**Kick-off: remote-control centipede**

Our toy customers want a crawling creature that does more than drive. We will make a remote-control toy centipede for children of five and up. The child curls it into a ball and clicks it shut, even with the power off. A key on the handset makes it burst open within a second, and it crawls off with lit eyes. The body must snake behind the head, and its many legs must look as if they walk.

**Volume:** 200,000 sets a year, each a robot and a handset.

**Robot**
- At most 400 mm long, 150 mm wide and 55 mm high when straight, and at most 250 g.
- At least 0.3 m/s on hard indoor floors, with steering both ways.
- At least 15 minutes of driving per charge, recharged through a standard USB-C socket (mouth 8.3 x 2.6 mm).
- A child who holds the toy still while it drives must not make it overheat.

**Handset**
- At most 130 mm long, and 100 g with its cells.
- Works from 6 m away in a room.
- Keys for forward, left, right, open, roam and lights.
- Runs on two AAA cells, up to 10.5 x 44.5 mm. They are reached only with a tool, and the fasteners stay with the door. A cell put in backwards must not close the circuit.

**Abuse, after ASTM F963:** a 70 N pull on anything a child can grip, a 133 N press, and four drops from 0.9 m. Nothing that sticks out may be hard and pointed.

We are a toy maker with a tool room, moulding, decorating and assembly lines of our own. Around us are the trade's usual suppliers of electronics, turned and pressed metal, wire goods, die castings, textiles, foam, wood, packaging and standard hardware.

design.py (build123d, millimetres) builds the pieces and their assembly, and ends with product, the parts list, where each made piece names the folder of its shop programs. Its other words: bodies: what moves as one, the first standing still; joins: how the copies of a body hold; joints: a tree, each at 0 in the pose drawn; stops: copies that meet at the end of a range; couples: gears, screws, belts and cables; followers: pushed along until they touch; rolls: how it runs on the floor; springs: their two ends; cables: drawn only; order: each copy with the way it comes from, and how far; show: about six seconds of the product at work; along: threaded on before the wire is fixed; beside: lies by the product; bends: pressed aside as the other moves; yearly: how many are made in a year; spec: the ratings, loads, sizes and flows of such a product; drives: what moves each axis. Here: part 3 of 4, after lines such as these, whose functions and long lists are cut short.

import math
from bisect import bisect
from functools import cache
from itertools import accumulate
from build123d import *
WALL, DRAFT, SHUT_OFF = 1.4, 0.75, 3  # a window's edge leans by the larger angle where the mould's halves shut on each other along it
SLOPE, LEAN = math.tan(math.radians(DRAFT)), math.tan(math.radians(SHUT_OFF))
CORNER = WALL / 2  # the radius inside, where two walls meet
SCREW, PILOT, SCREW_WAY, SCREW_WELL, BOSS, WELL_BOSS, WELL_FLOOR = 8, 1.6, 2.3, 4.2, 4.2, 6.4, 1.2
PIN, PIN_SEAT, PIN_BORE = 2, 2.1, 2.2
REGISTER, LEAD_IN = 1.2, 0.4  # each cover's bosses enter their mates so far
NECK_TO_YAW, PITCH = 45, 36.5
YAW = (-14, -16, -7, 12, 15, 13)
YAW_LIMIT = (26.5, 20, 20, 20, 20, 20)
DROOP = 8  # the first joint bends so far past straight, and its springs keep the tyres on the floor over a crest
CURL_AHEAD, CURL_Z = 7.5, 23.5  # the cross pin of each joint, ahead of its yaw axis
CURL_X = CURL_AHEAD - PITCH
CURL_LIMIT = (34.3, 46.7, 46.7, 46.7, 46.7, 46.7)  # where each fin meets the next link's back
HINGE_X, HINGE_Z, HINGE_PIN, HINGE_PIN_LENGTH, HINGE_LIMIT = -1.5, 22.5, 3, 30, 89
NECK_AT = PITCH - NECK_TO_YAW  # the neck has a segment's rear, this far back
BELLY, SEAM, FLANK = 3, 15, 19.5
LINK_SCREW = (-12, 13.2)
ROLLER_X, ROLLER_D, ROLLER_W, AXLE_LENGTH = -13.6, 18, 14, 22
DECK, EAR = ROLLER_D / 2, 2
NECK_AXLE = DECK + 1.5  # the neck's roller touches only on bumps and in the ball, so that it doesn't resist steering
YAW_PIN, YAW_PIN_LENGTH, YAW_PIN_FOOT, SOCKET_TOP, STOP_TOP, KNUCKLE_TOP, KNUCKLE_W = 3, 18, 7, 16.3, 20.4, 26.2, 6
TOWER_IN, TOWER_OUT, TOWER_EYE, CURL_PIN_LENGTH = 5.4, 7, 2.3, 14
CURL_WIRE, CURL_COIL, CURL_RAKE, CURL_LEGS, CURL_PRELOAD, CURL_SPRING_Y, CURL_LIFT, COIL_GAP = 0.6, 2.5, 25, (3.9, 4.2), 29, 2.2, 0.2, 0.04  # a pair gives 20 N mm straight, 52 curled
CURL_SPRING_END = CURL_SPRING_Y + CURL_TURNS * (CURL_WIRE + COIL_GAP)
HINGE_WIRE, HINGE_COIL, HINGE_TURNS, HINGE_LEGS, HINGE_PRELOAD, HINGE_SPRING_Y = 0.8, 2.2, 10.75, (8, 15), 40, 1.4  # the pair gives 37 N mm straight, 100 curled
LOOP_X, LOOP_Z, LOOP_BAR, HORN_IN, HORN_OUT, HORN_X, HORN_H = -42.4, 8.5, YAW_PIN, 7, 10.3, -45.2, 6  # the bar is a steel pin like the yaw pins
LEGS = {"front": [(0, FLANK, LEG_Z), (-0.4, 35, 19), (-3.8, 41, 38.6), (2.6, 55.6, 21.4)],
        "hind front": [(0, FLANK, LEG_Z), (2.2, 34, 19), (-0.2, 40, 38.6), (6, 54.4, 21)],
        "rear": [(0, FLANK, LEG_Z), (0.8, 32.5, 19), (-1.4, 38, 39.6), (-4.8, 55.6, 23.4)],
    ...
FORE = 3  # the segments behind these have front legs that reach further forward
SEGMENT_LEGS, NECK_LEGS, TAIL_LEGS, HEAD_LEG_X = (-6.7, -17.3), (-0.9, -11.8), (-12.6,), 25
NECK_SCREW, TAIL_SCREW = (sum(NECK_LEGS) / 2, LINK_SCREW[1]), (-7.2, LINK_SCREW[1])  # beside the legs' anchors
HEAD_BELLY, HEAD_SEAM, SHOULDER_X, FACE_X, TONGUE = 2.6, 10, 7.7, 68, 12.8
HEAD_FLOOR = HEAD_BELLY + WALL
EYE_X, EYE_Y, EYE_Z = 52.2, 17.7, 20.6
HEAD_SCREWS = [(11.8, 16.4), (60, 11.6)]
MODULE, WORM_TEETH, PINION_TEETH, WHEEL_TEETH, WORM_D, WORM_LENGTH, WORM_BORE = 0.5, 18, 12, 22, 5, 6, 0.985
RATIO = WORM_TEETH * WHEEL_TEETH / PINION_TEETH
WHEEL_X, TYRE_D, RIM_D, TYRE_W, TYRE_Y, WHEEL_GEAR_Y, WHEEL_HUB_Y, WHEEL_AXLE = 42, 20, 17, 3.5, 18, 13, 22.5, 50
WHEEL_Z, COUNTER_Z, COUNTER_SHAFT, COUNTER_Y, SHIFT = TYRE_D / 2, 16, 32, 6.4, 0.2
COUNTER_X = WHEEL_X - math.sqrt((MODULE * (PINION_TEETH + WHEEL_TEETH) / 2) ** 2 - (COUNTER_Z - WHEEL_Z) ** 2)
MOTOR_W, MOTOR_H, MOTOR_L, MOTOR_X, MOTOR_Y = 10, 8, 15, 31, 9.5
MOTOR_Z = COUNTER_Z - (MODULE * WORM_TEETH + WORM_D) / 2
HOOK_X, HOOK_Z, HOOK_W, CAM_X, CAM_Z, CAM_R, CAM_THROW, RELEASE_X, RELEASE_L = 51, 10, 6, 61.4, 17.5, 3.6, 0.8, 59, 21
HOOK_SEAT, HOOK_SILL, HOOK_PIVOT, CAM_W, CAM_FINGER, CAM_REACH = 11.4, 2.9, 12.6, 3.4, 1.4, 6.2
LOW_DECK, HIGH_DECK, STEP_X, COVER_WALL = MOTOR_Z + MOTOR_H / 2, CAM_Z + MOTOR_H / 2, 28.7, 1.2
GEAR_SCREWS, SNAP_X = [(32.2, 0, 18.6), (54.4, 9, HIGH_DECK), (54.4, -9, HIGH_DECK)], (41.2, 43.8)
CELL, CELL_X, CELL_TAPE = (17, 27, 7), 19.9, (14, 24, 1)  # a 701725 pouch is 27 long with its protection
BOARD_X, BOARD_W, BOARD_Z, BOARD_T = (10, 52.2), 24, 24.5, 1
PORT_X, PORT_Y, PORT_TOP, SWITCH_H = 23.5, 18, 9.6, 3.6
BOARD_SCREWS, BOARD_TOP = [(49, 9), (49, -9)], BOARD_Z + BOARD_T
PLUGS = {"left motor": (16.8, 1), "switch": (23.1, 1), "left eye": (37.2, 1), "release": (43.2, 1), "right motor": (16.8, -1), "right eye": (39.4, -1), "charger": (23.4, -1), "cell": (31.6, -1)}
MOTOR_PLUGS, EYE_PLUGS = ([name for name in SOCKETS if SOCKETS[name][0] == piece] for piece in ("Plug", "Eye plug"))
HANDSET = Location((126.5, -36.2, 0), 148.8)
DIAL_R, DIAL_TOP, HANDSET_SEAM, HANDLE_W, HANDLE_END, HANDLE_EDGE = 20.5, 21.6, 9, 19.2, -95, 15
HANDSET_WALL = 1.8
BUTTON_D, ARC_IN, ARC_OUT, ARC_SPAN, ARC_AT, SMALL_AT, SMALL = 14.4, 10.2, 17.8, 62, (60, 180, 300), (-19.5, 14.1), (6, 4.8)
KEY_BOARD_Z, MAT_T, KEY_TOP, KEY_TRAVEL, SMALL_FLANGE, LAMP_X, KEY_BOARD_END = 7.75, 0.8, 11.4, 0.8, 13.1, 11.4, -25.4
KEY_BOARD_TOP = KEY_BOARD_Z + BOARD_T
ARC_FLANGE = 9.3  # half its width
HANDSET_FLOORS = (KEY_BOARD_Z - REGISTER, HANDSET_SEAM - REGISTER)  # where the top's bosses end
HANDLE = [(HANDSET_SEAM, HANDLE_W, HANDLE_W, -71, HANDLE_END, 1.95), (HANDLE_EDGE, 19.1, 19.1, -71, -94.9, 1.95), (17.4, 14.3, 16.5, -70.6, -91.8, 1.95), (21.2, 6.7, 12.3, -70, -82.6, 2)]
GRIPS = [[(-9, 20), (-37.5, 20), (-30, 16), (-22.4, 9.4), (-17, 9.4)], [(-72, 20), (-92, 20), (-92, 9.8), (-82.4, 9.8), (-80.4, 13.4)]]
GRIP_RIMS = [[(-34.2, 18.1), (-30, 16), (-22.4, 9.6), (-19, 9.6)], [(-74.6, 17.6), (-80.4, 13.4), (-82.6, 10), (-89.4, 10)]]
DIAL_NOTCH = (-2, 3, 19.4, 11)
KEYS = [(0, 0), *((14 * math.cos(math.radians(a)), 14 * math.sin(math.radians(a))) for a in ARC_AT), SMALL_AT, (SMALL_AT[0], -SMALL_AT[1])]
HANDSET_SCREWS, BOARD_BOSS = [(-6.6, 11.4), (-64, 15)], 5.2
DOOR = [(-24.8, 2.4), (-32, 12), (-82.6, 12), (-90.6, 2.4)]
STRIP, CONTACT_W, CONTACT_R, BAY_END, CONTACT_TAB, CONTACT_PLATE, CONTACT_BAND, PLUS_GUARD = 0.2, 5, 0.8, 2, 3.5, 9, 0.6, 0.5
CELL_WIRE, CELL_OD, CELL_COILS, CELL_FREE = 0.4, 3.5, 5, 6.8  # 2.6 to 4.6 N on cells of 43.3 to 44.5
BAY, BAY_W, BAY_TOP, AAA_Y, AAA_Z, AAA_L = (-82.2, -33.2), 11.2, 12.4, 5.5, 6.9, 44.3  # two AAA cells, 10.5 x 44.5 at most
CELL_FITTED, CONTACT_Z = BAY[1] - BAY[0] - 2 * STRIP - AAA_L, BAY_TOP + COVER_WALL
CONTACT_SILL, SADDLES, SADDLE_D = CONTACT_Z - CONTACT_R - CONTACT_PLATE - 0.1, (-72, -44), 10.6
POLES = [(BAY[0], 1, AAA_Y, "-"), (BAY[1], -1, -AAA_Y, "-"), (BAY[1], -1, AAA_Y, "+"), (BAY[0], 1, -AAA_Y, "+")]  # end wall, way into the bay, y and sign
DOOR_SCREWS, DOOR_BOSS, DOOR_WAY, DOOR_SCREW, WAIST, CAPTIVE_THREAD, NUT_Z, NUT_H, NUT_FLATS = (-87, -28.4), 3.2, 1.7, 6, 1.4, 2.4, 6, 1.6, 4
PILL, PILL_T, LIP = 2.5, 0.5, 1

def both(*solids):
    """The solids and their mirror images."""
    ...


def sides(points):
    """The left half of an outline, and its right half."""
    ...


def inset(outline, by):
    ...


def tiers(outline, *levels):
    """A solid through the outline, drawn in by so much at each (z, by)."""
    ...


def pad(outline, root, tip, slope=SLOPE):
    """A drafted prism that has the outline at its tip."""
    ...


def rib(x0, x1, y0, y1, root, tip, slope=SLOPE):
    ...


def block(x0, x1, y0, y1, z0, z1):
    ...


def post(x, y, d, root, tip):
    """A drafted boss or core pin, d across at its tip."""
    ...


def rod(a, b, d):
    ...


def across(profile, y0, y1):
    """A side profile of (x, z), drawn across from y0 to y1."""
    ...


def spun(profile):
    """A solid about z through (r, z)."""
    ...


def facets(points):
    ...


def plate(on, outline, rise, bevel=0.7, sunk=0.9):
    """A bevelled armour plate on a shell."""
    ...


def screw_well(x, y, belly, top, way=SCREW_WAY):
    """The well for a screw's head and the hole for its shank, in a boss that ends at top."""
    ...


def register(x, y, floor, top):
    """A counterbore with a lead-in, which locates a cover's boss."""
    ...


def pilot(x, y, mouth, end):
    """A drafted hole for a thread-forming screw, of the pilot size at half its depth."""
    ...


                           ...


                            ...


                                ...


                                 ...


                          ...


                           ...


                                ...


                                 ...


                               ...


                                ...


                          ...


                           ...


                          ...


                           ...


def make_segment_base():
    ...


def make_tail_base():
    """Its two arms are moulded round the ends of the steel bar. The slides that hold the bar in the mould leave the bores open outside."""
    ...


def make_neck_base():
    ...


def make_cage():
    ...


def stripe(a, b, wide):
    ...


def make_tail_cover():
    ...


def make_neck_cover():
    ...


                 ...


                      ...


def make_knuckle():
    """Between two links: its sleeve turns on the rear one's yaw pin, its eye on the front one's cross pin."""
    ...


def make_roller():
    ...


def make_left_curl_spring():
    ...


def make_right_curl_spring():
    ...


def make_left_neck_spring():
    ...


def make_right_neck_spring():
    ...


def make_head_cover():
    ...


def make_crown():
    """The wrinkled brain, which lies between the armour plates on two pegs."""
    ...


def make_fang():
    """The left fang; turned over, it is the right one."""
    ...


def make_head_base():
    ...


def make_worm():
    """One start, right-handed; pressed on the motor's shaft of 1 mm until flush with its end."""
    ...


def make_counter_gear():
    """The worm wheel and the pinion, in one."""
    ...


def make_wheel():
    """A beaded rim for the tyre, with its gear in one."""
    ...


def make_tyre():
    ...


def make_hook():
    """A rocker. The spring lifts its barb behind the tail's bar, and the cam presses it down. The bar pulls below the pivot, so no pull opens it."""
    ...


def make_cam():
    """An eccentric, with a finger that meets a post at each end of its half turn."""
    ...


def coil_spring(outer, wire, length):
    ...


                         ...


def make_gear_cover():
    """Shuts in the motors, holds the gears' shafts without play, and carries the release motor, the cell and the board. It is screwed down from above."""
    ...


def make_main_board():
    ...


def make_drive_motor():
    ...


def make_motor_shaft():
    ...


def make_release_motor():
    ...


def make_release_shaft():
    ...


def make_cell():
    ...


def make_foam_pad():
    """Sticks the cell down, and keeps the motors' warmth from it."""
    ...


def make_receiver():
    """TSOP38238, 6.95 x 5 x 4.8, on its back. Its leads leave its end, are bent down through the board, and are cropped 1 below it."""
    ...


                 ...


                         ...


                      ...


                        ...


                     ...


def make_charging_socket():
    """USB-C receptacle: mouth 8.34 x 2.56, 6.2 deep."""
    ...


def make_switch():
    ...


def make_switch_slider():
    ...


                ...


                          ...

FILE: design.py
def make_screw():
    with BuildPart() as part:
        with BuildSketch(Plane.XZ):
            Polygon((0, -SCREW), (0.2, -SCREW), (1, 1.6 - SCREW), (1, 0), (1.9, 0), (1.9, 0.96), (1.3, 1.66), (0, 1.66), align=None)
        revolve(axis=Axis.Z)
        add([block(-1, 1, -0.22, 0.22, 0.8, 2), block(-0.22, 0.22, -1, 1, 0.8, 2)], mode=Mode.SUBTRACT)
    return part.part


def make_door_screw():
    """A captive M2 screw: the waist between head and thread is thinner than the thread's root."""
    neck = CAPTIVE_THREAD - DOOR_SCREW
    with BuildPart() as part:
        with BuildSketch(Plane.XZ):
            Polygon((0, -DOOR_SCREW), (0.75, -DOOR_SCREW), (1, 0.25 - DOOR_SCREW), (1, neck), (WAIST / 2, neck), (WAIST / 2, 0), (1.9, 0), (1.9, 0.8), (1.2, 1.6), (0, 1.6), align=None)
        revolve(axis=Axis.Z)
        add([block(-1, 1, -0.22, 0.22, 0.7, 2), block(-0.22, 0.22, -1, 1, 0.7, 2)], mode=Mode.SUBTRACT)
    return part.part


def make_door_nut():
    with BuildPart() as part:
        with BuildSketch():
            RegularPolygon(NUT_FLATS / 2, 6, major_radius=False)
            Circle(1, mode=Mode.SUBTRACT)
        extrude(amount=NUT_H)
        add(spun([(2, 0), (2.31, 0.25), (2.31, NUT_H - 0.25), (2, NUT_H)]), mode=Mode.INTERSECT)
    return part.part


def make_key_pill():
    with BuildPart() as part:
        Cylinder(PILL / 2, PILL_T, align=(Align.CENTER, Align.CENTER, Align.MIN))
    return part.part


def dowel(d, length):
    with BuildPart() as part:
        Cylinder(d / 2, length, align=(Align.CENTER, Align.CENTER, Align.MIN))
        chamfer(part.edges().filter_by(GeomType.CIRCLE), d / 10)
    return part.part


def make_cross_pin(): return dowel(PIN, CURL_PIN_LENGTH)
def make_yaw_pin(): return dowel(YAW_PIN, YAW_PIN_LENGTH)
def make_roller_axle(): return dowel(PIN, AXLE_LENGTH)
def make_hinge_pin(): return dowel(HINGE_PIN, HINGE_PIN_LENGTH)
def make_wheel_axle(): return dowel(PIN, WHEEL_AXLE)
def make_countershaft(): return dowel(PIN, COUNTER_SHAFT)


def make_aaa_cell():
    with BuildPart() as part:
        Cylinder(5.15, 43.1, align=(Align.CENTER, Align.CENTER, Align.MIN))
        chamfer(part.edges().filter_by(GeomType.CIRCLE), 0.45)
        Cylinder(1.85, AAA_L, align=(Align.CENTER, Align.CENTER, Align.MIN))
    return part.part


# Handset

def handle(levels):
    """The handle through levels of z, half width in front and behind, where its end begins, its end."""
    wires = []
    for z, front, rear, start, end, full in levels:
        bow = [(start + (end - start) * math.sin(t) ** (2 / full), rear * math.cos(t) ** (2 / full), z) for t in (0.5, 1)]
        curve = sides([(start, rear, z), *bow, (end, 0, z)])
        wires.append(Wire([Edge.make_line((-4, front, z), curve[0]), Edge.make_spline(curve, parameters=list(range(7))), Edge.make_line(curve[-1], (-4, -front, z)), Edge.make_line((-4, -front, z), (-4, front, z))]))
    return Solid.make_loft(wires, ruled=True)


def handset_top_body(wall=0.0):
    """The top shell's handle and dial; with wall, their rooms."""
    shares, foot = ((0, 1), (0.6, 1), (0.85, 0.55), (1, 0.35)), HANDSET_SEAM - (wall > 0)
    levels = [(z - wall * down if down else foot, front - wall * by, rear - wall * by, start, end + wall * by, full) for (z, front, rear, start, end, full), (down, by) in zip(HANDLE, shares)]
    return [handle(levels), spun([(DIAL_R - wall, foot), (DIAL_R - 0.15 - wall, 17.6 - wall / 3), (18.7 - wall * 0.6, DIAL_TOP - wall)])]


def handset_bottom_body(wall=0.0):
    _, _, _, start, end, full = HANDLE[0]
    levels = [(HANDSET_SEAM + (wall > 0), wall), (2.2 + wall / 3, wall + 0.15), (wall, 1.7 + wall / 2)]
    return [handle([(z, HANDLE_W - by, HANDLE_W - by, start, end + by, full) for z, by in levels]), spun([(DIAL_R - by, z) for z, by in levels])]


def sector(r0, r1, span, grow=0.0):
    """A piece of a ring about +x, larger all round by grow."""
    at = lambda r, k: (r * math.cos(k * (math.radians(span / 2) + grow / r)), r * math.sin(k * (math.radians(span / 2) + grow / r)))
    a, b = r0 - grow, r1 + grow
    return Face(Wire([Edge.make_three_point_arc(at(b, -1), at(b, 0), at(b, 1)), Edge.make_line(at(b, 1), at(a, 1)), Edge.make_three_point_arc(at(a, 1), at(a, 0), at(a, -1)), Edge.make_line(at(a, -1), at(b, -1))]))


def upright(face, z0, z1):
    return Solid.extrude(face.moved(Location((0, 0, z0))), (0, 0, z1 - z0))


def oval(x, y, grow, root, tip):
    """The small button's outline, drafted."""
    more = abs(tip - root) * SLOPE
    return Solid.make_loft([Wire([Edge.make_ellipse(SMALL[0] / 2 + g, SMALL[1] / 2 + g, Plane((x, y, z)))]) for z, g in ((root, grow + more), (tip, grow))], ruled=True)


def lamp_seat(end=25):
    return rod((LAMP_X + 1, 0, HANDSET_SEAM), (end, 0, HANDSET_SEAM), 5.2)


def lip(outer, inner, z0, z1):
    """A band round the seam, between two distances from the outside"""
    _, _, _, start, end, full = HANDLE[0]
    body = lambda by: handle([(z, HANDLE_W - by, HANDLE_W - by, start, end + by, full) for z in (z0, z1)]).fuse(rod((0, 0, z0), (0, 0, z1), 2 * (DIAL_R - by)))
    return body(outer).cut(body(inner))


def make_handset_top():
    grip, dial = handset_top_body()
    on = handle([(z + 0.8, front - 0.1, rear - 0.1, start, end + 0.1, full) for z, front, rear, start, end, full in HANDLE])
    with BuildPart() as part:
        add([grip, dial])
        pads = [pad(outline, 12, 24) for outline in GRIPS]
        add(both(*(piece for solid in pads for piece in (solid & on).solids())))
        spots = [(-90 + 2.9 * i + 1.45 * (j % 2), 11 + 1.45 * j) for i in range(28) for j in range(6)]
        fields = [Face(Wire.make_polygon(inset(outline, 0.7))) for outline in GRIPS]
        scales = []
        for x, y in spots:
            outline = [(x + u, y + v) for u, v in ((1.25, 0), (0.6, 0.55), (-0.6, 0.55), (-1.25, 0), (-0.6, -0.55), (0.6, -0.55))]
            free = math.hypot(x, y) > DIAL_R + 1 and math.hypot((x - SMALL_AT[0]) / 4.6, (y - SMALL_AT[1]) / 3.3) > 1
            if free and any(field.is_inside((x, y, 0)) for field in fields) and on.is_inside((x - 1.4, y + 0.7, HANDLE_EDGE)):
                scales.append(plate(on, outline, 0.4, 0.2, 0.15))
        add(both(*(plate(on, stripe(a, b, 0.9), 0.45, 0.25, 1.2) for line in GRIP_RIMS for a, b in zip(line, line[1:]))))
        add(both(*scales, *(plate(grip, [(x, 17.2), (x + 2.2, 17.2), (x + 4.2, 13.8), (x + 2.6, 13.8)], 0.4, 0.3, 0.2) for x in (-62.5, -57, -51.5, -46))))
        for hollow in handset_top_body(HANDSET_WALL):
            add(hollow, mode=Mode.SUBTRACT)
        with BuildSketch(Plane.XY.offset(HANDLE[-1][0])):
            with BuildLine():
                Polyline((-70, 10), (-33, 6.8), (-33, -6.8), (-70, -10))
                ThreePointArc((-70, -10), (-79.4, 0), (-70, 10))
            make_face()
            fillet(vertices().group_by(Axis.X)[-1], 1.5)
        extrude(amount=0.55, dir=(0, 0, -1), taper=30, mode=Mode.SUBTRACT)
        x0, x1, flat, foot = DIAL_NOTCH
        add([Solid.make_cone(8.6, 10, 0.45, Plane((0, 0, DIAL_TOP - 0.4))), *both(rib(x0, x1, flat, 22, 23, foot))], mode=Mode.SUBTRACT)
        # bosses that locate mat, board and bottom, collars for the small buttons, ribs over the contacts, and keepers over the nuts
        limit = handset_top_body(WALL / 2)
        limit = limit[0].fuse(limit[1], block(-90, 20, -18, 18, 5, HANDSET_SEAM))
        at, out = HANDSET_SCREWS[1]
        inside = [*both(rib(at - 0.7, at + 0.7, out, HANDLE_W, 22, HANDSET_SEAM + LIP + 0.2), post(*HANDSET_SCREWS[0], BOARD_BOSS, 22, KEY_BOARD_TOP), oval(*SMALL_AT, 1.3, 21, SMALL_FLANGE + 1),
                        post(*HANDSET_SCREWS[0], BOSS, KEY_BOARD_TOP, HANDSET_FLOORS[0]), post(at, out, BOSS, 22, HANDSET_FLOORS[1]), rib(x0 - 1, x1 + 1, flat - 1.2, DIAL_R, 18, foot - 0.6)),
                  *(post(x, 0, BOSS - 0.2, 22, NUT_Z + NUT_H + 0.1) for x in DOOR_SCREWS),
                  *(rib(x - 0.6, x + 0.6, -8, 8, 22, CONTACT_Z + STRIP) for x in (BAY[0] - BAY_END / 2, BAY[1] + BAY_END / 2)), rib(LAMP_X + 1.1, LAMP_X + 2.3, -4.5, 4.5, 22, HANDSET_SEAM)]
        add([piece for solid in inside for piece in (solid & limit).solids()])
        add([rod((0, 0, 18), (0, 0, 24), BUTTON_D + 0.4), *(upright(sector(ARC_IN, ARC_OUT, ARC_SPAN, 0.2).rotate(Axis.Z, a), 17.9, 24) for a in ARC_AT), lamp_seat(),
             *both(oval(*SMALL_AT, 0.2, 22, SMALL_FLANGE), *(pilot(x, y, z, z + SCREW - 0.4) for (x, y), z in zip(HANDSET_SCREWS, HANDSET_FLOORS))),
             *(post(x, 0, 2.2, NUT_Z, 15) for x in DOOR_SCREWS), lip(0.9, HANDSET_WALL + 0.2, HANDSET_SEAM - 1, HANDSET_SEAM + LIP + 0.1)], mode=Mode.SUBTRACT)
    return part.part


def bay(wall):
    """The cells' bay, rounded where its roof meets its long walls; with wall, its outside."""
    half, roof = BAY_W + min(wall, WALL), min(wall, COVER_WALL)
    box = tiers([(BAY[0] - wall, -half), (BAY[1] + wall, -half), (BAY[1] + wall, half), (BAY[0] - wall, half)], (WALL if wall else 0, -0.12), (BAY_TOP + roof, 0))
    return box.fillet(CORNER + roof, box.edges().group_by(Axis.Z)[-1].sort_by(SortBy.LENGTH)[-2:])


def contact_span(x, way, y, reach):
    """The room over a contact's sill, which widens toward the bay's roof."""
    (x0, x1), half = sorted((x - way * 0.6, x + way * reach)), CONTACT_W / 2 - (CONTACT_Z - WALL) * LEAN
    return rib(x0, x1, y - half, y + half, CONTACT_Z + 1, WALL, LEAN)


def contact_windows():
    """Slots in the bay's roof, long ones for the springs, and on its end walls the contacts' seats, chamfered under the bends."""
    wide, top, cuts = CONTACT_W / 2 + 0.15, CONTACT_Z, []
    for x, way, y0, y1 in ((BAY[0], 1, -AAA_Y - wide, AAA_Y + wide), (BAY[1], -1, AAA_Y - wide, AAA_Y + wide), (BAY[1], -1, -AAA_Y - wide, wide - AAA_Y)):
        profiles = ([(2.8, BAY_TOP - 1), (0, BAY_TOP - 1), (0, top - 0.6), (-0.8, top + 0.2), (2.8, top + 0.2)], [(0.8 - BAY_END, top + 0.2), (-BAY_END - 0.2, top - 0.8), (-BAY_END - 0.2, top + 0.2)])
        cuts += [across([(x + way * u, z) for u, z in profile], y0, y1) for profile in profiles]
    cuts += [across([(x + way * u, z) for u, z in ((0.04, CONTACT_SILL), (1, CONTACT_SILL), (1, top), (-0.05, top))], y - wide, y + wide) & contact_span(x, way, y, 1) for x, way, y, _ in POLES]
    return cuts + [across([(x + way * u, z) for u, z in ((1, BAY_TOP - 1), (CELL_FREE + 0.6, BAY_TOP - 1), (CELL_FREE + 0.6, top + 1), (1, top + 1))], y - wide, y + wide) for x, way, y, sign in POLES if sign == "-"]


def pole_guards(x, way, y, sign):
    """A sill that leads the cell onto the contact. At a plus pole, two shoulders keep the flat end of a reversed cell off it."""
    foot, half, proud = CONTACT_SILL, CONTACT_W / 2, STRIP + PLUS_GUARD
    sill = across([(x + way * u, z) for u, z in ((-0.5, WALL + 0.2), (-0.15, WALL + 0.2), (STRIP, foot - 0.6), (STRIP, foot), (0.04, foot), (0.04, BAY_TOP), (-0.5, BAY_TOP))], y - half, y + half) & contact_span(x, way, y, 1)
    rows = ((-0.5, WALL + 0.2, 0), (-0.15, WALL + 0.2, 0), (proud, foot, 0.02), (proud + 0.1, BAY_TOP, 0.12), (-0.5, BAY_TOP, 0.12))
    shoulders = [facets([(x + way * u, y + k * (half + 0.9 + j * (0.55 + more)), z) for u, z, more in rows for j in (-1, 1)]) for k in (-1, 1)]
    return [sill, *shoulders] if sign == "+" else [sill]


def pole_sign(x, way, y, sign):
    """The plus or minus sign that is moulded into the bay's roof."""
    at = x + way * 16
    bars = [(0.5, 2.2), (2.2, 0.5)] if sign == "+" else [(0.5, 2.2)]
    return [block(at - u, at + u, y - v, y + v, BAY_TOP - 1, BAY_TOP + 0.3) for u, v in bars]


def make_handset_bottom():
    bosses, nut_top, foot = list(zip(HANDSET_SCREWS, HANDSET_FLOORS)), NUT_Z + NUT_H, BAY_W + WALL + CORNER + 0.08
    with BuildPart() as part:
        add(handset_bottom_body())
        for hollow in handset_bottom_body(HANDSET_WALL):
            add(hollow.fillet(HANDSET_WALL / 2, hollow.edges().group_by(Axis.Z)[0]), mode=Mode.SUBTRACT)
        add(lip(1, HANDSET_WALL, HANDSET_SEAM, HANDSET_SEAM + LIP))
        with BuildSketch(Plane.YZ.offset(BAY[0])):  # a fillet along the foot of each of the bay's long walls
            with Locations((0, 2 * WALL)):
                Rectangle(2 * foot, 2 * CORNER)
            with Locations((foot, 2 * WALL + CORNER), (-foot, 2 * WALL + CORNER)):
                Circle(CORNER, mode=Mode.SUBTRACT)
        extrude(amount=BAY[1] - BAY[0])
        add([bay(BAY_END + 0.03), tiers(sides(DOOR), (0.7, -1.9), (2 * WALL, -1.8)), *(post(x, 0, WELL_BOSS + 2.6, 1, DOOR_BOSS + COVER_WALL) for x in DOOR_SCREWS), *(post(x, 0, WELL_BOSS + 0.4, 1, nut_top) for x in DOOR_SCREWS),
             *both(*(post(x, y, WELL_BOSS, 1, z + REGISTER) for (x, y), z in bosses), *(post(x, y, 2.4, 1, KEY_BOARD_Z) for x, y in ((10, 11), (-21, 13)))),
             rib(LAMP_X + 1.1, LAMP_X + 2.3, -3.4, 3.4, 1, HANDSET_SEAM)])
        add([bay(0), tiers(sides(DOOR), (-1, -0.2), (WALL, -0.15)), *(post(x, 0, WELL_BOSS + 0.3, -1, DOOR_BOSS) for x in DOOR_SCREWS), *(rod((x, 0, 0), (x, 0, nut_top), SCREW_WAY) for x in DOOR_SCREWS), lamp_seat(),
             *both(*(hole for (x, y), z in bosses for hole in (*screw_well(x, y, 0, z), register(x, y, z, z + REGISTER))))], mode=Mode.SUBTRACT)
        add([guard for pole in POLES for guard in pole_guards(*pole)])
        cells = both(rod((BAY[0], AAA_Y, AAA_Z), (BAY[1], AAA_Y, AAA_Z), SADDLE_D))
        add([rib(x, x + 1.2, -BAY_W - 0.5, BAY_W + 0.5, BAY_TOP + 0.5, AAA_Z + 2).cut(*cells) for x in SADDLES])  # the door's ribs hold the cells in these saddles
        add([*contact_windows(), *(bar for pole in POLES for bar in pole_sign(*pole))], mode=Mode.SUBTRACT)
        with BuildSketch(Plane.XY.offset(NUT_Z)):  # the nuts are pressed in
            with Locations(*[(x, 0) for x in DOOR_SCREWS]):
                RegularPolygon(NUT_FLATS / 2 - 0.03, 6, major_radius=False, rotation=30)
        extrude(amount=NUT_H, mode=Mode.SUBTRACT)
    return part.part


def make_door():
    """Its screws cut their way through once, and then stay in it by their waists"""
    with BuildPart() as part:
        with BuildSketch():
            Polygon(*sides(DOOR), align=None)
        extrude(amount=WALL - 0.05)
        add([*(post(x, 0, WELL_BOSS - 0.5, 0.5, DOOR_BOSS) for x in DOOR_SCREWS), *(block(x, x + 1, -9, 9, 1, AAA_Z - 5.2) for x in SADDLES)])
        add(post(sum(BAY) / 2, 0, 1.3, 1, DOOR_BOSS))  # a pip for the gate, between the cells
        add([hole for x in DOOR_SCREWS for hole in screw_well(x, 0, 0, DOOR_BOSS, DOOR_WAY)], mode=Mode.SUBTRACT)
    return part.part


BUTTON_TOP, BUTTON_SEAT = DIAL_TOP + 1.2, DIAL_TOP - HANDSET_WALL


def make_centre_button():
    r = BUTTON_D / 2
    with BuildPart() as part:
        with BuildSketch(Plane.XZ):
            Polygon((0, KEY_TOP), (1.3, KEY_TOP), (1.45, BUTTON_TOP - 1.3), (r - 1.3, BUTTON_TOP - 1.3), (r - 1.2, BUTTON_SEAT - 1), (r + 1.1, BUTTON_SEAT - 1), (r + 1.1, BUTTON_SEAT), (r, BUTTON_SEAT),
                    (r - 0.05, BUTTON_TOP), (0, BUTTON_TOP), align=None)
            fillet(vertices().group_by(Axis.Y)[-1].sort_by(Axis.X)[-1], 0.8)
        revolve(axis=Axis.Z)
    return part.part


def make_arc_button():
    middle = (ARC_IN + ARC_OUT) / 2
    with BuildPart() as part:
        add(upright(sector(ARC_IN, ARC_OUT, ARC_SPAN), BUTTON_SEAT - 0.2, BUTTON_TOP))
        chamfer(part.edges().group_by(Axis.Z)[-1], 0.4)
        add(upright(sector(ARC_IN - 1, ARC_OUT - 1, ARC_SPAN + 11), BUTTON_SEAT - 1.3, BUTTON_SEAT) & block(0, ARC_OUT, -ARC_FLANGE, ARC_FLANGE, 0, BUTTON_TOP))  # a flange with square corners for the gate
        add(upright(sector(ARC_IN, ARC_OUT - 0.8, ARC_SPAN, -1.2), BUTTON_SEAT - 1.3, BUTTON_TOP - 1.4), mode=Mode.SUBTRACT)
        add(post(middle, 0, 2.4, BUTTON_TOP - 1.3, KEY_TOP))
        with BuildSketch(Plane.XY.offset(BUTTON_TOP)):
            with Locations((middle - 0.3, 0)):
                RegularPolygon(2.1, 3)
        extrude(amount=-0.25, mode=Mode.SUBTRACT)
    return part.part


def make_small_button():
    with BuildPart() as part:
        add([oval(0, 0, -0.08, SMALL_FLANGE + 1, 19.6), oval(0, 0, 0.6, SMALL_FLANGE, SMALL_FLANGE + 1), oval(0, 0, -0.08, SMALL_FLANGE, KEY_TOP)])
        chamfer(part.edges().group_by(Axis.Z)[-1], 0.5)
        add(oval(0, 0, -1.4, KEY_TOP - 1, 18.2), mode=Mode.SUBTRACT)
        add(Solid.make_cone(0.9, 1.5, 0.25, Plane((0, 0, 19.4))), mode=Mode.SUBTRACT)
    return part.part


def key_plan(notch, wide):
    """The outline of the handset's board and mat."""
    with BuildSketch() as plan:
        Circle(18.3)
        with Locations((KEY_BOARD_END, 0)):
            Rectangle(-KEY_BOARD_END, 36, align=(Align.MIN, Align.CENTER))
        Rectangle(80, 34, mode=Mode.INTERSECT)
        with Locations((notch, 0)):
            RectangleRounded(20, wide, 1, align=(Align.MIN, Align.CENTER), mode=Mode.SUBTRACT)
    return plan.sketch


LEAD_HOLE = (-23.4, AAA_Y)


def make_handset_board():
    with BuildPart() as part:
        extrude(key_plan(LAMP_X - 0.4, 7.4), BOARD_T, (0, 0, 1))
        add(both(rod((*HANDSET_SCREWS[0], -1), (*HANDSET_SCREWS[0], 2), BOSS + 0.1), rod((*LEAD_HOLE, -1), (*LEAD_HOLE, 2), 1)), mode=Mode.SUBTRACT)
    return part.part

def make_key_mat():
    """Six domes, each moulded onto a carbon pill that it holds over two pads of the board"""
    top = KEY_TOP - KEY_BOARD_TOP
    with BuildPart() as part:
        extrude(key_plan(6.6, 10), MAT_T, (0, 0, 1))
        add([*both(rod((*HANDSET_SCREWS[0], -1), (*HANDSET_SCREWS[0], 2), BOARD_BOSS + 0.3)), block(-30, -19.6, -8.4, 8.4, -1, 2)], mode=Mode.SUBTRACT)
        with Locations(*KEYS):
            add(spun([(3.2, MAT_T), (2, top - 0.6), (2, top)]))
            add(spun([(2.7, -1), (2.7, MAT_T - 0.2), (1.5, top - 0.8)]), mode=Mode.SUBTRACT)
            add(spun([(PILL / 2, KEY_TRAVEL + PILL_T), (PILL / 2 + 0.05, top - 0.5)]))
    return part.part


def contact(wide):
    """A clip that grips the bay's end wall, with a flat plate on its inner face. The wall's top inner edge is its origin"""
    r = CONTACT_R + STRIP / 2
    with BuildPart() as part:
        with BuildLine(Plane.XZ) as path:
            Line((-BAY_END - STRIP / 2, -CONTACT_R - CONTACT_TAB), (-BAY_END - STRIP / 2, -CONTACT_R))
            CenterArc((CONTACT_R - BAY_END, -CONTACT_R), r, 180, -90)
            Line((CONTACT_R - BAY_END, STRIP / 2), (-CONTACT_R, STRIP / 2))
            CenterArc((-CONTACT_R, -CONTACT_R), r, 90, -90)
            Line((STRIP / 2, -CONTACT_R), (STRIP / 2, -CONTACT_R - CONTACT_PLATE))
        with BuildSketch(Plane((-BAY_END - STRIP / 2, 0, -CONTACT_R - CONTACT_TAB))):
            Rectangle(STRIP, wide)
        sweep(path=path.wire())
        if wide > CONTACT_W:
            add(block(0, 5, CONTACT_W / 2 - AAA_Y, AAA_Y - CONTACT_W / 2, -20, -CONTACT_R - CONTACT_BAND), mode=Mode.SUBTRACT)
    return part.part


def make_cell_contact(): return contact(CONTACT_W)
def make_bridge_contact(): return contact(2 * AAA_Y + CONTACT_W)


def make_cell_spring():
    return coil_spring(CELL_OD, CELL_WIRE, CELL_FITTED)


# Places

def link_places():
    places, at = [], Pos(-NECK_TO_YAW, 0, 0)
    for angle in YAW:
        places.append(at * Rot(0, 0, angle))
        at = places[-1] * Pos(-PITCH, 0, 0)
    return places


def outward(x, y, z, side, angle=0):
    """A round piece on a cross axis, its z pointing outward and its x raised by the angle."""
    return Pos(x, side * y, z) * Rot(-90 * side, 0, 0) * Rot(0, 0, -side * angle)


def centred(x, z, length):
    return outward(x, -length / 2, z, 1)


def forward(x, y, z):
    return Pos(x, y, z) * Rot(0, 90, 0)


def from_below(x, y, z):
    return Pos(x, y, z) * Rot(180, 0, 0)


def on_edge(name):
    x, side = PLUGS[name]
    return Pos(x, side * BOARD_W / 2, BOARD_TOP) * Rot(0, 0, 90 - 90 * side)


def coiled(x, y, z, side):
    """A torsion spring whose first leg lies along +x under its coil, and whose turns run toward that side."""
    return Location(Plane((x, side * y, z), (0, 0, -1), (0, side, 0)))


LINKS, NECK, SIDES = link_places(), Pos(NECK_AT, 0, 0), (1, -1)
SEGMENTS, TAIL = LINKS[:-1], LINKS[-1]
AHEAD, CHAIN = [NECK, *SEGMENTS], [NECK, *LINKS]
AXLES, CHAIN_SCREWS = [NECK_AXLE, *[DECK] * 6], [NECK_SCREW, *[LINK_SCREW] * 5, TAIL_SCREW]
MESH = math.degrees(math.atan2(WHEEL_Z - COUNTER_Z, WHEEL_X - COUNTER_X))
WORM_TURN = 180 - 360 * (WORM_LENGTH / 2 + math.radians((MESH + 90) % (360 / WORM_TEETH)) * MODULE * WORM_TEETH / 2) / (math.pi * MODULE)

if __name__ == "__main__":
    cage, segment_base, core, knuckle, roller, fang = make_cage(), make_segment_base(), make_core(), make_knuckle(), make_roller(), make_fang()
    screw, cross_pin, roller_axle = make_screw(), make_cross_pin(), make_roller_axle()
    left_curl_spring, right_curl_spring, yaw_pin = make_left_curl_spring(), make_right_curl_spring(), make_yaw_pin()
    motor, motor_shaft, worm, counter_gear, wheel, tyre = make_drive_motor(), make_motor_shaft(), make_worm(), make_counter_gear(), make_wheel(), make_tyre()
    eye, plug, arc_button, small_button, cell_contact, aaa_cell = make_eye(), make_plug(), make_arc_button(), make_small_button(), make_cell_contact(), make_aaa_cell()
    eye_plug, key_pill, cell_spring, door_nut, door_screw = make_eye_plug(), make_key_pill(), make_cell_spring(), make_door_nut(), make_door_screw()
    assembly = Compound(children=[
        Pos() * make_head_base(),  # Head base-1
        Pos() * make_head_cover(),  # Head cover-1
        Pos() * make_crown(),  # Crown-1
        *[place * fang for place in (Pos(), from_below(0, 0, 2 * HEAD_SEAM))],  # Fang
        *[forward(EYE_X, side * EYE_Y, EYE_Z) * eye for side in SIDES],  # Eye
        Pos(HEAD_LEG_X, 0, 0) * make_left_head_leg(),  # Left head leg-1
        Pos(HEAD_LEG_X, 0, 0) * make_right_head_leg(),  # Right head leg-1
        *[forward(MOTOR_X, side * MOTOR_Y, MOTOR_Z) * motor for side in SIDES],  # Drive motor
        *[forward(MOTOR_X, side * MOTOR_Y, MOTOR_Z) * motor_shaft for side in SIDES],  # Motor shaft
        *[forward(COUNTER_X - WORM_LENGTH / 2, side * MOTOR_Y, MOTOR_Z) * Rot(0, 0, WORM_TURN) * worm for side in SIDES],  # Worm
        centred(COUNTER_X, COUNTER_Z, COUNTER_SHAFT) * make_countershaft(),  # Countershaft-1
        *[outward(COUNTER_X, COUNTER_Y, COUNTER_Z, side, MESH) * counter_gear for side in SIDES],  # Counter gear
        centred(WHEEL_X, WHEEL_Z, WHEEL_AXLE) * make_wheel_axle(),  # Wheel axle-1
        *[outward(WHEEL_X, WHEEL_GEAR_Y, WHEEL_Z, side, MESH + 180 / WHEEL_TEETH) * wheel for side in SIDES],  # Wheel
        *[outward(WHEEL_X, TYRE_Y, WHEEL_Z, side) * tyre for side in SIDES],  # Tyre
        Pos() * make_hook(),  # Hook-1
        Pos(CAM_X, 0, HEAD_FLOOR) * make_catch_spring(),  # Catch spring-1
        forward(RELEASE_X, 0, CAM_Z) * make_release_motor(),  # Release motor-1
        forward(RELEASE_X, 0, CAM_Z) * make_release_shaft(),  # Release shaft-1
        forward(CAM_X - CAM_W / 2, 0, CAM_Z) * make_cam(),  # Cam-1
        Pos(PORT_X, PORT_Y, HEAD_FLOOR) * make_switch(),  # Switch-1
        Pos(PORT_X + 1, PORT_Y, HEAD_FLOOR) * make_switch_slider(),  # Switch slider-1
        Pos(PORT_X, -PORT_Y, HEAD_BELLY) * make_charging_socket(),  # Charging socket-1
        Pos() * make_gear_cover(),  # Gear cover-1
        Pos(CELL_X, 0, LOW_DECK + COVER_WALL + CELL_TAPE[2]) * make_cell(),  # Cell-1
        Pos(CELL_X, 0, LOW_DECK + COVER_WALL) * make_foam_pad(),  # Foam pad-1
        Pos(0, 0, BOARD_Z) * make_main_board(),  # Main board-1
        Pos(0, 0, BOARD_Z) * make_receiver(),  # Receiver-1
        *[on_edge(name) * plug for name in MOTOR_PLUGS],  # Plug
        *[on_edge(name) * eye_plug for name in EYE_PLUGS],  # Eye plug
        on_edge("switch") * make_switch_plug(),  # Switch plug-1
        on_edge("charger") * make_charger_plug(),  # Charger plug-1
        on_edge("cell") * make_cell_plug(),  # Cell plug-1
        *[Pos(x, y, BOARD_TOP) * screw for x, y in BOARD_SCREWS],  # Board screw
        *[Pos(x, y, z + WELL_FLOOR) * screw for x, y, z in GEAR_SCREWS],  # Gear screw
        *[from_below(x, side * y, HEAD_SEAM - WELL_FLOOR) * screw for x, y in HEAD_SCREWS for side in SIDES],  # Head screw
        centred(HINGE_X, HINGE_Z, HINGE_PIN_LENGTH) * make_hinge_pin(),  # Hinge pin-1
        coiled(HINGE_X, HINGE_SPRING_Y, HINGE_Z, 1) * make_left_neck_spring(),  # Left neck spring-1
        coiled(HINGE_X, HINGE_SPRING_Y, HINGE_Z, -1) * make_right_neck_spring(),  # Right neck spring-1
        NECK * make_neck_base(),  # Neck base-1
        NECK * make_neck_cover(),  # Neck cover-1
        NECK * Pos(NECK_LEGS[0], 0, 0) * make_left_neck_front_leg(),  # Left neck front leg-1
        NECK * Pos(NECK_LEGS[0], 0, 0) * make_right_neck_front_leg(),  # Right neck front leg-1
        NECK * Pos(NECK_LEGS[1], 0, 0) * make_left_neck_rear_leg(),  # Left neck rear leg-1
        NECK * Pos(NECK_LEGS[1], 0, 0) * make_right_neck_rear_leg(),  # Right neck rear leg-1
        *[link * segment_base for link in SEGMENTS],  # Segment base
        *[link * cage for link in SEGMENTS],  # Cage
        *[link * Pos(SEGMENT_LEGS[0], 0, 0) * make_left_front_leg() for link in SEGMENTS[:FORE]],  # Left front leg
        *[link * Pos(SEGMENT_LEGS[0], 0, 0) * make_right_front_leg() for link in SEGMENTS[:FORE]],  # Right front leg
        *[link * Pos(SEGMENT_LEGS[0], 0, 0) * make_left_hind_front_leg() for link in SEGMENTS[FORE:]],  # Left hind front leg
        *[link * Pos(SEGMENT_LEGS[0], 0, 0) * make_right_hind_front_leg() for link in SEGMENTS[FORE:]],  # Right hind front leg
        *[link * Pos(SEGMENT_LEGS[1], 0, 0) * make_left_rear_leg() for link in SEGMENTS],  # Left rear leg
        *[link * Pos(SEGMENT_LEGS[1], 0, 0) * make_right_rear_leg() for link in SEGMENTS],  # Right rear leg
        TAIL * make_tail_base(),  # Tail base-1
        TAIL * centred(LOOP_X, LOOP_Z, YAW_PIN_LENGTH) * yaw_pin,  # Tail bar-1
        TAIL * make_tail_cover(),  # Tail cover-1
        TAIL * Pos(TAIL_LEGS[0], 0, 0) * make_left_tail_leg(),  # Left tail leg-1
        TAIL * Pos(TAIL_LEGS[0], 0, 0) * make_right_tail_leg(),  # Right tail leg-1
        *[link * core for link in SEGMENTS],  # Core
        TAIL * make_tail_core(),  # Tail core-1
        *[link * Pos(0, 0, YAW_PIN_FOOT) * yaw_pin for link in LINKS],  # Yaw pin
        *[link * Pos(-PITCH, 0, 0) * knuckle for link in AHEAD],  # Knuckle
        *[link * centred(CURL_X, CURL_Z, CURL_PIN_LENGTH) * cross_pin for link in AHEAD],  # Cross pin
        *[link * coiled(CURL_X, -CURL_SPRING_END, CURL_Z + CURL_LIFT, -1) * left_curl_spring for link in AHEAD],  # Left curl spring
        *[link * coiled(CURL_X, -CURL_SPRING_END, CURL_Z + CURL_LIFT, 1) * right_curl_spring for link in AHEAD],  # Right curl spring
        *[link * outward(ROLLER_X, 0, z, 1) * roller for link, z in zip(CHAIN, AXLES)],  # Roller
        *[link * centred(ROLLER_X, z, AXLE_LENGTH) * roller_axle for link, z in zip(CHAIN, AXLES)],  # Roller axle
        *[link * from_below(x, side * y, DECK - WELL_FLOOR) * screw for link, (x, y) in zip(CHAIN, CHAIN_SCREWS) for side in SIDES],  # Link screw
        HANDSET * make_handset_bottom(),  # Handset bottom-1
        HANDSET * make_handset_top(),  # Handset top-1
        HANDSET * make_door(),  # Door-1
        HANDSET * make_centre_button(),  # Centre button-1
        *[HANDSET * Rot(0, 0, angle) * arc_button for angle in ARC_AT],  # Arc button
        *[HANDSET * Pos(x, y, 0) * small_button for x, y in KEYS[-2:]],  # Small button
        HANDSET * Pos(0, 0, KEY_BOARD_TOP) * make_key_mat(),  # Key mat-1
        *[HANDSET * Pos(x, y, KEY_BOARD_TOP + KEY_TRAVEL) * key_pill for x, y in KEYS],  # Key pill
        HANDSET * Pos(0, 0, KEY_BOARD_Z) * make_handset_board(),  # Handset board-1
        HANDSET * forward(LAMP_X, 0, HANDSET_SEAM) * make_infrared_lamp(),  # Infrared lamp-1
        *[HANDSET * Pos(BAY[1], side * AAA_Y, CONTACT_Z) * Rot(0, 0, 180) * cell_contact for side in SIDES],  # Cell contact
        HANDSET * Pos(BAY[0], 0, CONTACT_Z) * make_bridge_contact(),  # Bridge contact-1
        *[HANDSET * Pos(x + way * STRIP, y, AAA_Z) * Rot(0, 90 * way, 0) * cell_spring for x, way, y, _ in POLES[:2]],  # Cell spring
        *[HANDSET * Pos(x + way * (STRIP + CELL_FITTED), y, AAA_Z) * Rot(0, 90 * way, 0) * aaa_cell for x, way, y, _ in POLES[:2]],  # AAA cell
        *[HANDSET * from_below(x, side * y, z - WELL_FLOOR) * screw for (x, y), z in zip(HANDSET_SCREWS, HANDSET_FLOORS) for side in SIDES],  # Handset screw
        *[HANDSET * Pos(x, 0, NUT_Z) * Rot(0, 0, 30) * door_nut for x in DOOR_SCREWS],  # Door nut
        *[HANDSET * from_below(x, 0, DOOR_BOSS - WELL_FLOOR) * door_screw for x in DOOR_SCREWS],  # Door screw
    ])


# The product

def copies(name, *numbers):
    return [f"{name}-{n}" for n in numbers]


def spot(place, x, y, z):
    return [round(v, 3) for v in (place * Pos(x, y, z)).position]


def way(place, x, y, z):
    return [round(b - a, 4) for a, b in zip(place.position, (place * Pos(x, y, z)).position)]


PURPLE, GREY, LIME, ORANGE, WHITE = "#3b3a82 plastic", "#44565f plastic", "#a9cf3b plastic", "#f59228 plastic", "#ece9e0 plastic"
POM, UP, DOWN, ALONG, ACROSS = "acetal (POM)", [0, 0, 1], [0, 0, -1], [1, 0, 0], [0, 1, 0]
HANDS, JOINTS = ("Left", "Right"), range(1, 7)
MADE = {**dict.fromkeys(("Head cover", "Neck cover", "Cage", "Tail cover"), ("ABS", PURPLE)), "Knuckle": (POM, PURPLE), "Core": (POM, LIME), "Tail core": (POM, LIME), "Fang": ("TPE", LIME),
        **dict.fromkeys(("Head base", "Neck base", "Segment base", "Tail base", "Gear cover", "Handset top", "Handset bottom", "Door"), ("ABS", GREY)),
        **{f"{hand} {kind} leg": ("TPE", GREY) for kind in LEGS for hand in HANDS}, "Hook": (POM, GREY), "Tyre": ("TPE", "black rubber"),
        "Crown": ("ABS", ORANGE), "Centre button": ("ABS", ORANGE), "Arc button": ("ABS", LIME), "Small button": ("ABS", LIME), "Key mat": ("silicone", WHITE),
        "Roller": (POM, ORANGE), "Wheel": (POM, ORANGE), "Worm": (POM, WHITE), "Cam": (POM, WHITE), "Counter gear": ("PA6", WHITE),
        **dict.fromkeys(("Left curl spring", "Right curl spring", "Left neck spring", "Right neck spring", "Catch spring"), ("spring steel", "steel")),
        **dict.fromkeys(("Cell contact", "Bridge contact", "Cell spring"), ("spring steel", "nickel")), **dict.fromkeys(("Main board", "Handset board"), ("FR4", "green"))}
MOTOR, GEAR_MOTOR, SWITCH = "DC motor M20, 3.7 V 1 W, 14000 rpm, with knurled shaft and suppression capacitor", "DC gear motor 10 x 8, 3.7 V 0.3 W, gearbox 96:1", "slide switch SS12D00, 0.5 A"
BOUGHT = {"Drive motor": (MOTOR, "steel", 4.3), "Motor shaft": (MOTOR, "steel", 0.13), "Release motor": (GEAR_MOTOR, "steel", 4.2), "Release shaft": (GEAR_MOTOR, "steel", 0.24),
          "Switch": (SWITCH, "steel", 0.3), "Switch slider": (SWITCH, "black plastic", 0.03), "Charging socket": ("USB-C receptacle, 5 V, 2 wires, with 5.1 k resistors", "steel", 0.8),
          "Cell": ("lithium-polymer cell 701725, 3.7 V 250 mAh, with protection and PTC thermistor", "aluminium", 6.2), "Foam pad": ("double-sided foam tape 14 x 24 x 1", "black rubber", 0.05),
          "Receiver": ("infrared receiver TSOP38238, 38 kHz", "black plastic", 0.3), "Plug": ("JST SH connector, 2 poles, 1 A", WHITE, 0.08),
          "Charger plug": ("JST SH connector, 3 poles, 1 A", WHITE, 0.1), "Cell plug": ("Molex PicoBlade connector, 2 poles, 1 A", WHITE, 0.12),
          "Switch plug": ("JST SUR connector, 3 poles, 0.5 A", WHITE, 0.04), "Eye plug": ("JST SUR connector, 2 poles, 0.5 A", WHITE, 0.03),
          "Key pill": ("conductive carbon pill 2.5 x 0.5, under 100 ohm", "black rubber", 0.003), "Door screw": ("captive pan head screw M2 x 6, with reduced shank", "zinc steel", 0.2)}
STANDARD = {**dict.fromkeys(("Yaw pin", "Tail bar"), f"ISO2338 {YAW_PIN}x{YAW_PIN_LENGTH}"), "Cross pin": f"ISO2338 {PIN}x{CURL_PIN_LENGTH}", "Roller axle": f"ISO2338 {PIN}x{AXLE_LENGTH}", "Hinge pin": f"ISO2338 {HINGE_PIN}x{HINGE_PIN_LENGTH}", "Wheel axle": f"ISO2338 {PIN}x{WHEEL_AXLE}",
            "Countershaft": f"ISO2338 {PIN}x{COUNTER_SHAFT}", **dict.fromkeys(("Link screw", "Head screw", "Gear screw", "Board screw", "Handset screw"), f"TAPPING 2x{SCREW}"),
            "Door nut": "ISO4032 M2", "Eye": "LED 3", "Infrared lamp": "LED 5", "AAA cell": "CELL AAA"}
pieces = {**{name: {"folder": name.lower().replace(" ", "_"), "material": material, "finish": finish} for name, (material, finish) in MADE.items()},
          **{name: {"bought": bought, "finish": finish, "grams": grams} for name, (bought, finish, grams) in BOUGHT.items()}, **{name: {"bought": bought} for name, bought in STANDARD.items()}}
pieces["Eye"]["finish"] = "#ff6a1e plastic"
pieces["Foam pad"]["material"] = "foam"
pieces["Key pill"]["material"] = "silicone"
pieces["Door screw"]["threads"] = [{"male": True, "d": 2, "pitch": 0.4, "from": [0, 0, CAPTIVE_THREAD - DOOR_SCREW], "to": [0, 0, -DOOR_SCREW]}]
for name in ("Cell contact", "Bridge contact"):
    pieces[name]["flexible"] = True


def link_copies(k):
    """Base, cover, core, legs and screws of the neck (0), a segment (1 to 5) or the tail (6)."""
    if k == 0:
        names, kinds = ("Neck base-1", "Neck cover-1", None), (("neck front", 1), ("neck rear", 1))
    elif k == 6:
        names, kinds = ("Tail base-1", "Tail cover-1", "Tail core-1"), (("tail", 1),)
    else:
        names, kinds = (f"Segment base-{k}", f"Cage-{k}", f"Core-{k}"), (("front", k) if k <= FORE else ("hind front", k - FORE), ("rear", k))
    return *names, [f"{hand} {kind} leg-{n}" for kind, n in kinds for hand in HANDS], copies("Link screw", 2 * k + 1, 2 * k + 2)


LINK_NAMES = ["neck", *(f"segment {k}" for k in range(1, 6)), "tail"]
BUTTONS = {"open key": "Centre button-1", "left key": "Arc button-1", "drive key": "Arc button-2", "right key": "Arc button-3", "roam key": "Small button-1", "light key": "Small button-2"}
CONTACTS, KEY_BOARD = ["Cell contact-1", "Cell contact-2", "Bridge contact-1"], ["Handset board-1", "Infrared lamp-1"]
bodies = {"head": ["Head base-1"], "hook": ["Hook-1"], "cam": ["Cam-1", "Release shaft-1"], "slider": ["Switch slider-1"], **{key: [copy] for key, copy in BUTTONS.items()}}
joints = [{"name": "release", "type": "hinge", "on": "head", "moves": "cam", "at": [CAM_X, 0, CAM_Z], "axis": ALONG, "range": [0, 180]},
          {"name": "catch", "type": "hinge", "on": "head", "moves": "hook", "at": [HOOK_X, 0, HOOK_Z], "axis": ACROSS, "range": [0, 11]},  # the cam works 9 of them; a finger frees the tail too
          {"name": "power", "type": "slide", "on": "head", "moves": "slider", "at": [PORT_X, PORT_Y, HEAD_FLOOR], "axis": [-1, 0, 0], "range": [0, 2], "holds_by": ["Switch-1", "Switch slider-1"]},
          {"name": "neck", "type": "hinge", "on": "head", "moves": "neck", "at": [HINGE_X, 0, HINGE_Z], "axis": ACROSS, "range": [0, HINGE_LIMIT], "lifted": True},
          *({"name": key, "type": "slide", "on": "head", "moves": key, "at": spot(HANDSET, x, y, KEY_TOP), "axis": DOWN, "range": [0, KEY_TRAVEL]} for key, (x, y) in zip(BUTTONS, KEYS))]
stops = [{"joint": "neck", "at": 0, "between": ["Head base-1", "Neck base-1"]}, {"joint": "neck", "at": HINGE_LIMIT, "between": ["Head cover-1", "Neck cover-1"]},
         *({"joint": "release", "at": at, "between": ["Cam-1", "Head base-1"]} for at in (0, 180))]
springs = [{"copy": "Catch spring-1", "from": ["head", [CAM_X, 0, HEAD_FLOOR]], "to": ["hook", [CAM_X, 0, HOOK_SEAT]]}]
bends = [["Key mat-1", copy] for copy in BUTTONS.values()]
couples, drives = [], [{"joint": "release", "by": ["Release motor-1", "Release shaft-1"], "rated": 0.008, "peak": 0.025, "speed": 900}]
for n, hand, side in zip((1, 2), HANDS, SIDES):
    wheel_name, counter, worm_name = (f"{hand.lower()} {what}" for what in ("wheel", "counter", "worm"))
    bodies |= {wheel_name: [f"Wheel-{n}", f"Tyre-{n}"], counter: [f"Counter gear-{n}"], worm_name: [f"Worm-{n}", f"Motor shaft-{n}"]}
    joints += [{"name": name, "type": "hinge", "on": "head", "moves": name, "at": at, "axis": axis} for name, at, axis in
               ((wheel_name, [WHEEL_X, side * TYRE_Y, WHEEL_Z], ACROSS), (counter, [COUNTER_X, side * MOTOR_Y, COUNTER_Z], ACROSS), (worm_name, [MOTOR_X, side * MOTOR_Y, MOTOR_Z], ALONG))]
    couples += [{"follows": counter, "drive": wheel_name, "ratio": -WHEEL_TEETH / PINION_TEETH, "between": [f"Counter gear-{n}", f"Wheel-{n}"]},
                {"follows": worm_name, "drive": counter, "ratio": WORM_TEETH, "between": [f"Worm-{n}", f"Counter gear-{n}"]}]
    drives.append({"joint": wheel_name, "by": [f"Drive motor-{n}", f"Motor shaft-{n}"], "rated": 0.004, "peak": 0.011, "speed": round(14000 * 6 / RATIO)})
    springs.append({"copy": f"{hand} neck spring-1", "from": ["head", [HINGE_X + HINGE_LEGS[0], side * HINGE_SPRING_Y, HINGE_Z - HINGE_COIL]],
                    "to": ["neck", [HINGE_X + HINGE_COIL, side * (HINGE_SPRING_Y + HINGE_TURNS * (HINGE_WIRE + COIL_GAP)), HINGE_Z - HINGE_LEGS[1]]]})
for k, (name, place) in enumerate(zip(LINK_NAMES, CHAIN)):
    base, cover, core_copy, legs, screws = link_copies(k)
    bodies[name] = [base, cover, *legs, *screws, f"Roller axle-{k + 1}", *((core_copy, f"Yaw pin-{k}") if k else ("Hinge pin-1",)),
                    *([f"{what}-{k + 1}" for what in ("Cross pin", "Left curl spring", "Right curl spring")] if k < 6 else ["Tail bar-1"])]
    bodies[f"roller {k + 1}"] = [f"Roller-{k + 1}"]
    if k:
        ahead, knuckle_name, (front_base, front_cover, *_) = AHEAD[k - 1], f"knuckle {k}", link_copies(k - 1)
        bodies[knuckle_name] = [f"Knuckle-{k}"]
        joints += [{"name": f"curl {k}", "type": "hinge", "on": LINK_NAMES[k - 1], "moves": knuckle_name, "at": spot(ahead, CURL_X, 0, CURL_Z), "axis": way(ahead, *ACROSS), "range": [-DROOP if k == 1 else 0, CURL_LIMIT[k - 1]], "lifted": True,
                    "after": {f"yaw {k}": -YAW[k - 1]}},
                   {"name": f"yaw {k}", "type": "hinge", "on": knuckle_name, "moves": name, "at": spot(place, 0, 0, SEAM), "axis": UP, "range": [side * YAW_LIMIT[k - 1] - YAW[k - 1] for side in (-1, 1)], "holds_by": "load"}]  # free: its roller steers it
        stops += [{"joint": f"curl {k}", "at": joints[-2]["range"][0], "between": [f"Knuckle-{k}", front_base]}, {"joint": f"curl {k}", "at": CURL_LIMIT[k - 1], "between": [cover, front_cover]},
                  *({"joint": f"yaw {k}", "at": at, "between": [base, front_base]} for at in joints[-1]["range"])]
        coil = ahead * Pos(CURL_X, 0, CURL_Z + CURL_LIFT)
        springs += [{"copy": f"{hand} curl spring-{k}", "from": [LINK_NAMES[k - 1], spot(coil, CURL_LEGS[0], side * CURL_SPRING_END, -CURL_COIL)],
                     "to": [knuckle_name, spot(coil * Rot(0, CURL_RAKE, 0), -CURL_LEGS[1], side * CURL_SPRING_Y, -CURL_COIL)]} for hand, side in zip(HANDS, SIDES)]
    joints.append({"name": f"roller {k + 1}", "type": "hinge", "on": name, "moves": f"roller {k + 1}", "at": spot(place, ROLLER_X, 0, AXLES[k]), "axis": way(place, *ACROSS)})

BOARD_PLUGS, PILLS = [*copies("Plug", 1, 2, 3), *copies("Eye plug", 1, 2), "Switch plug-1", "Charger plug-1", "Cell plug-1"], copies("Key pill", *range(1, len(KEYS) + 1))
SPRUNG_CONTACTS = {"Bridge contact-1": "Cell spring-1", "Cell contact-2": "Cell spring-2"}
joins = [["Tail base-1", "Tail bar-1", "overmould"], ["Crown-1", "Head cover-1", "glue"], ["Cam-1", "Release shaft-1", "press"], ["Gear cover-1", "Release motor-1", "snap"], ["Foam pad-1", "Gear cover-1", "glue"], ["Cell-1", "Foam pad-1", "glue"],
         *([copy, "Main board-1", "solder"] for copy in ("Receiver-1", *BOARD_PLUGS)), *([copy, "Head cover-1", "glue"] for copy in copies("Eye", 1, 2)),
         *([f"{a}-{n}", f"{b}-{n}", "press"] for n in (1, 2) for a, b in (("Worm", "Motor shaft"), ("Tyre", "Wheel"))),
         [*KEY_BOARD[::-1], "solder"], *(["Key mat-1", pill, "overmould"] for pill in PILLS), *([coil, plate_copy, "solder"] for plate_copy, coil in SPRUNG_CONTACTS.items()),
         *([copy, "Handset bottom-1", "clamp"] for copy in CONTACTS), *([copy, "Handset bottom-1", "press"] for copy in copies("Door nut", 1, 2))]


def put(what, come=None, travel=40):
    return {"put": [what] if isinstance(what, str) else what, **({"from": come, "travel": travel} if come else {})}


def group(name, *steps):
    return {"group": name, "steps": list(steps)}


def fit_out(k):
    """A link's roller and legs, which stand in its base."""
    return [group(f"roller {k + 1}", put(f"Roller axle-{k + 1}"), put(f"Roller-{k + 1}", way(CHAIN[k], *ACROSS), 25)), put(f"@roller {k + 1}", UP), put(link_copies(k)[3], UP, 50)]


# From the tail forward. One arm presses a knuckle down onto its springs' legs, the other pushes the pin through the closed eyes; the joint then holds itself.
order = [put("Tail bar-1"), put("Tail base-1", way(TAIL, *ACROSS), 25)]  # moulded in one
for k in reversed(JOINTS):
    _, cover, core_copy, _, screws = link_copies(k)
    ahead = AHEAD[k - 1]
    order += [put(f"Yaw pin-{k}", UP, 15), *fit_out(k),
              group(f"knuckle {k}", put(f"Knuckle-{k}"), *(put(f"{hand} curl spring-{k}", way(ahead, 0, side, 0), 10) for hand, side in zip(HANDS, SIDES))),
              group(f"joint {k}", put(link_copies(k - 1)[0]), put(f"@knuckle {k}", UP, 15), put(f"Cross pin-{k}", way(ahead, *ACROSS), 20)), put(f"@joint {k}", UP),
              put(core_copy, UP), put(cover, UP), put(screws, DOWN, 20)]
# The head's works are built and closed aside, and the leads are plugged in before the head is shut.
LEFT_RIGHT = [(1, ACROSS), (2, [0, -1, 0])]

order += [*(group(f"motor {n}", put([f"Drive motor-{n}", f"Motor shaft-{n}"]), put(f"Worm-{n}", ALONG, 12)) for n in (1, 2)),
          *(group(f"wheel {n}", put(f"Wheel-{n}"), put(f"Tyre-{n}", out, 10)) for n, out in LEFT_RIGHT),
          group("axle", put("Wheel axle-1"), *(put(f"@wheel {n}", out, 20) for n, out in LEFT_RIGHT)),
          group("counter", put("Countershaft-1"), *(put(f"Counter gear-{n}", out, 15) for n, out in LEFT_RIGHT)),
          group("lid", put(["Release motor-1", "Release shaft-1"]), put("Cam-1", ALONG, 10), put("Gear cover-1", UP, 20)),
          group("board", put("Main board-1"), put(["Receiver-1", *BOARD_PLUGS], UP, 10)),
          group("works", put("Head base-1"), put(["Switch-1", "Switch slider-1"], UP), put("Charging socket-1", UP), put("@motor 1", UP), put("@motor 2", UP), put("@axle", UP),
                {"put": ["@counter"], "path": [[-0.5, 0, 1.2], [-0.5, 0, 30]]}, put("Catch spring-1", UP), put("Hook-1", UP), put("@lid", UP), put(copies("Gear screw", 1, 2, 3), UP, 20),
                put("Foam pad-1", UP), put("Cell-1", UP), put("@board", UP), put(copies("Board screw", 1, 2), UP, 20)),
          put("@works", [0.02, 0, 1], 50), put([f"{hand} neck spring-1" for hand in HANDS], UP, 25), put("Hinge pin-1", ACROSS, 45),
          *fit_out(0), put("Neck cover-1", UP), put(link_copies(0)[-1], DOWN, 20), put(["Fang-1", "Fang-2", "Left head leg-1", "Right head leg-1"], UP),
          group("skull", put("Head cover-1"), {"put": copies("Eye", 1, 2), "path": [[-6, 0, 0], [-6, 0, -25]]}, put("Crown-1", UP, 10)), put("@skull", UP), put(copies("Head screw", 1, 2, 3, 4), DOWN, 20)]
# The handset is built on its face: buttons, mat and board lie in the top, on its bosses, until the bottom closes it.
order += [group("mat", put(PILLS), put("Key mat-1", UP, 10)), group("key board", put(KEY_BOARD[0]), put(KEY_BOARD[1], way(HANDSET, *ALONG), 15)),
          *(group(f"minus {n}", put(plate_copy), put(coil, way(HANDSET, POLES[n][1], 0, 0), 10)) for n, (plate_copy, coil) in enumerate(SPRUNG_CONTACTS.items())),
          group("bay", put("Handset bottom-1"), put(["Cell contact-1", *copies("Door nut", 1, 2)], UP, 20), put("@minus 0", UP, 20), put("@minus 1", UP, 20)),
          group("handset", put("Handset top-1"), put(list(BUTTONS.values()), DOWN, 25), put("@mat", DOWN, 20), put("@key board", DOWN, 20), put("@bay", DOWN, 25), put(copies("Handset screw", 1, 2, 3, 4), DOWN, 20),
                put(copies("AAA cell", 1, 2), DOWN, 20), put("Door-1", DOWN, 10), put(copies("Door screw", 1, 2), DOWN, 15)), put("@handset", UP)]
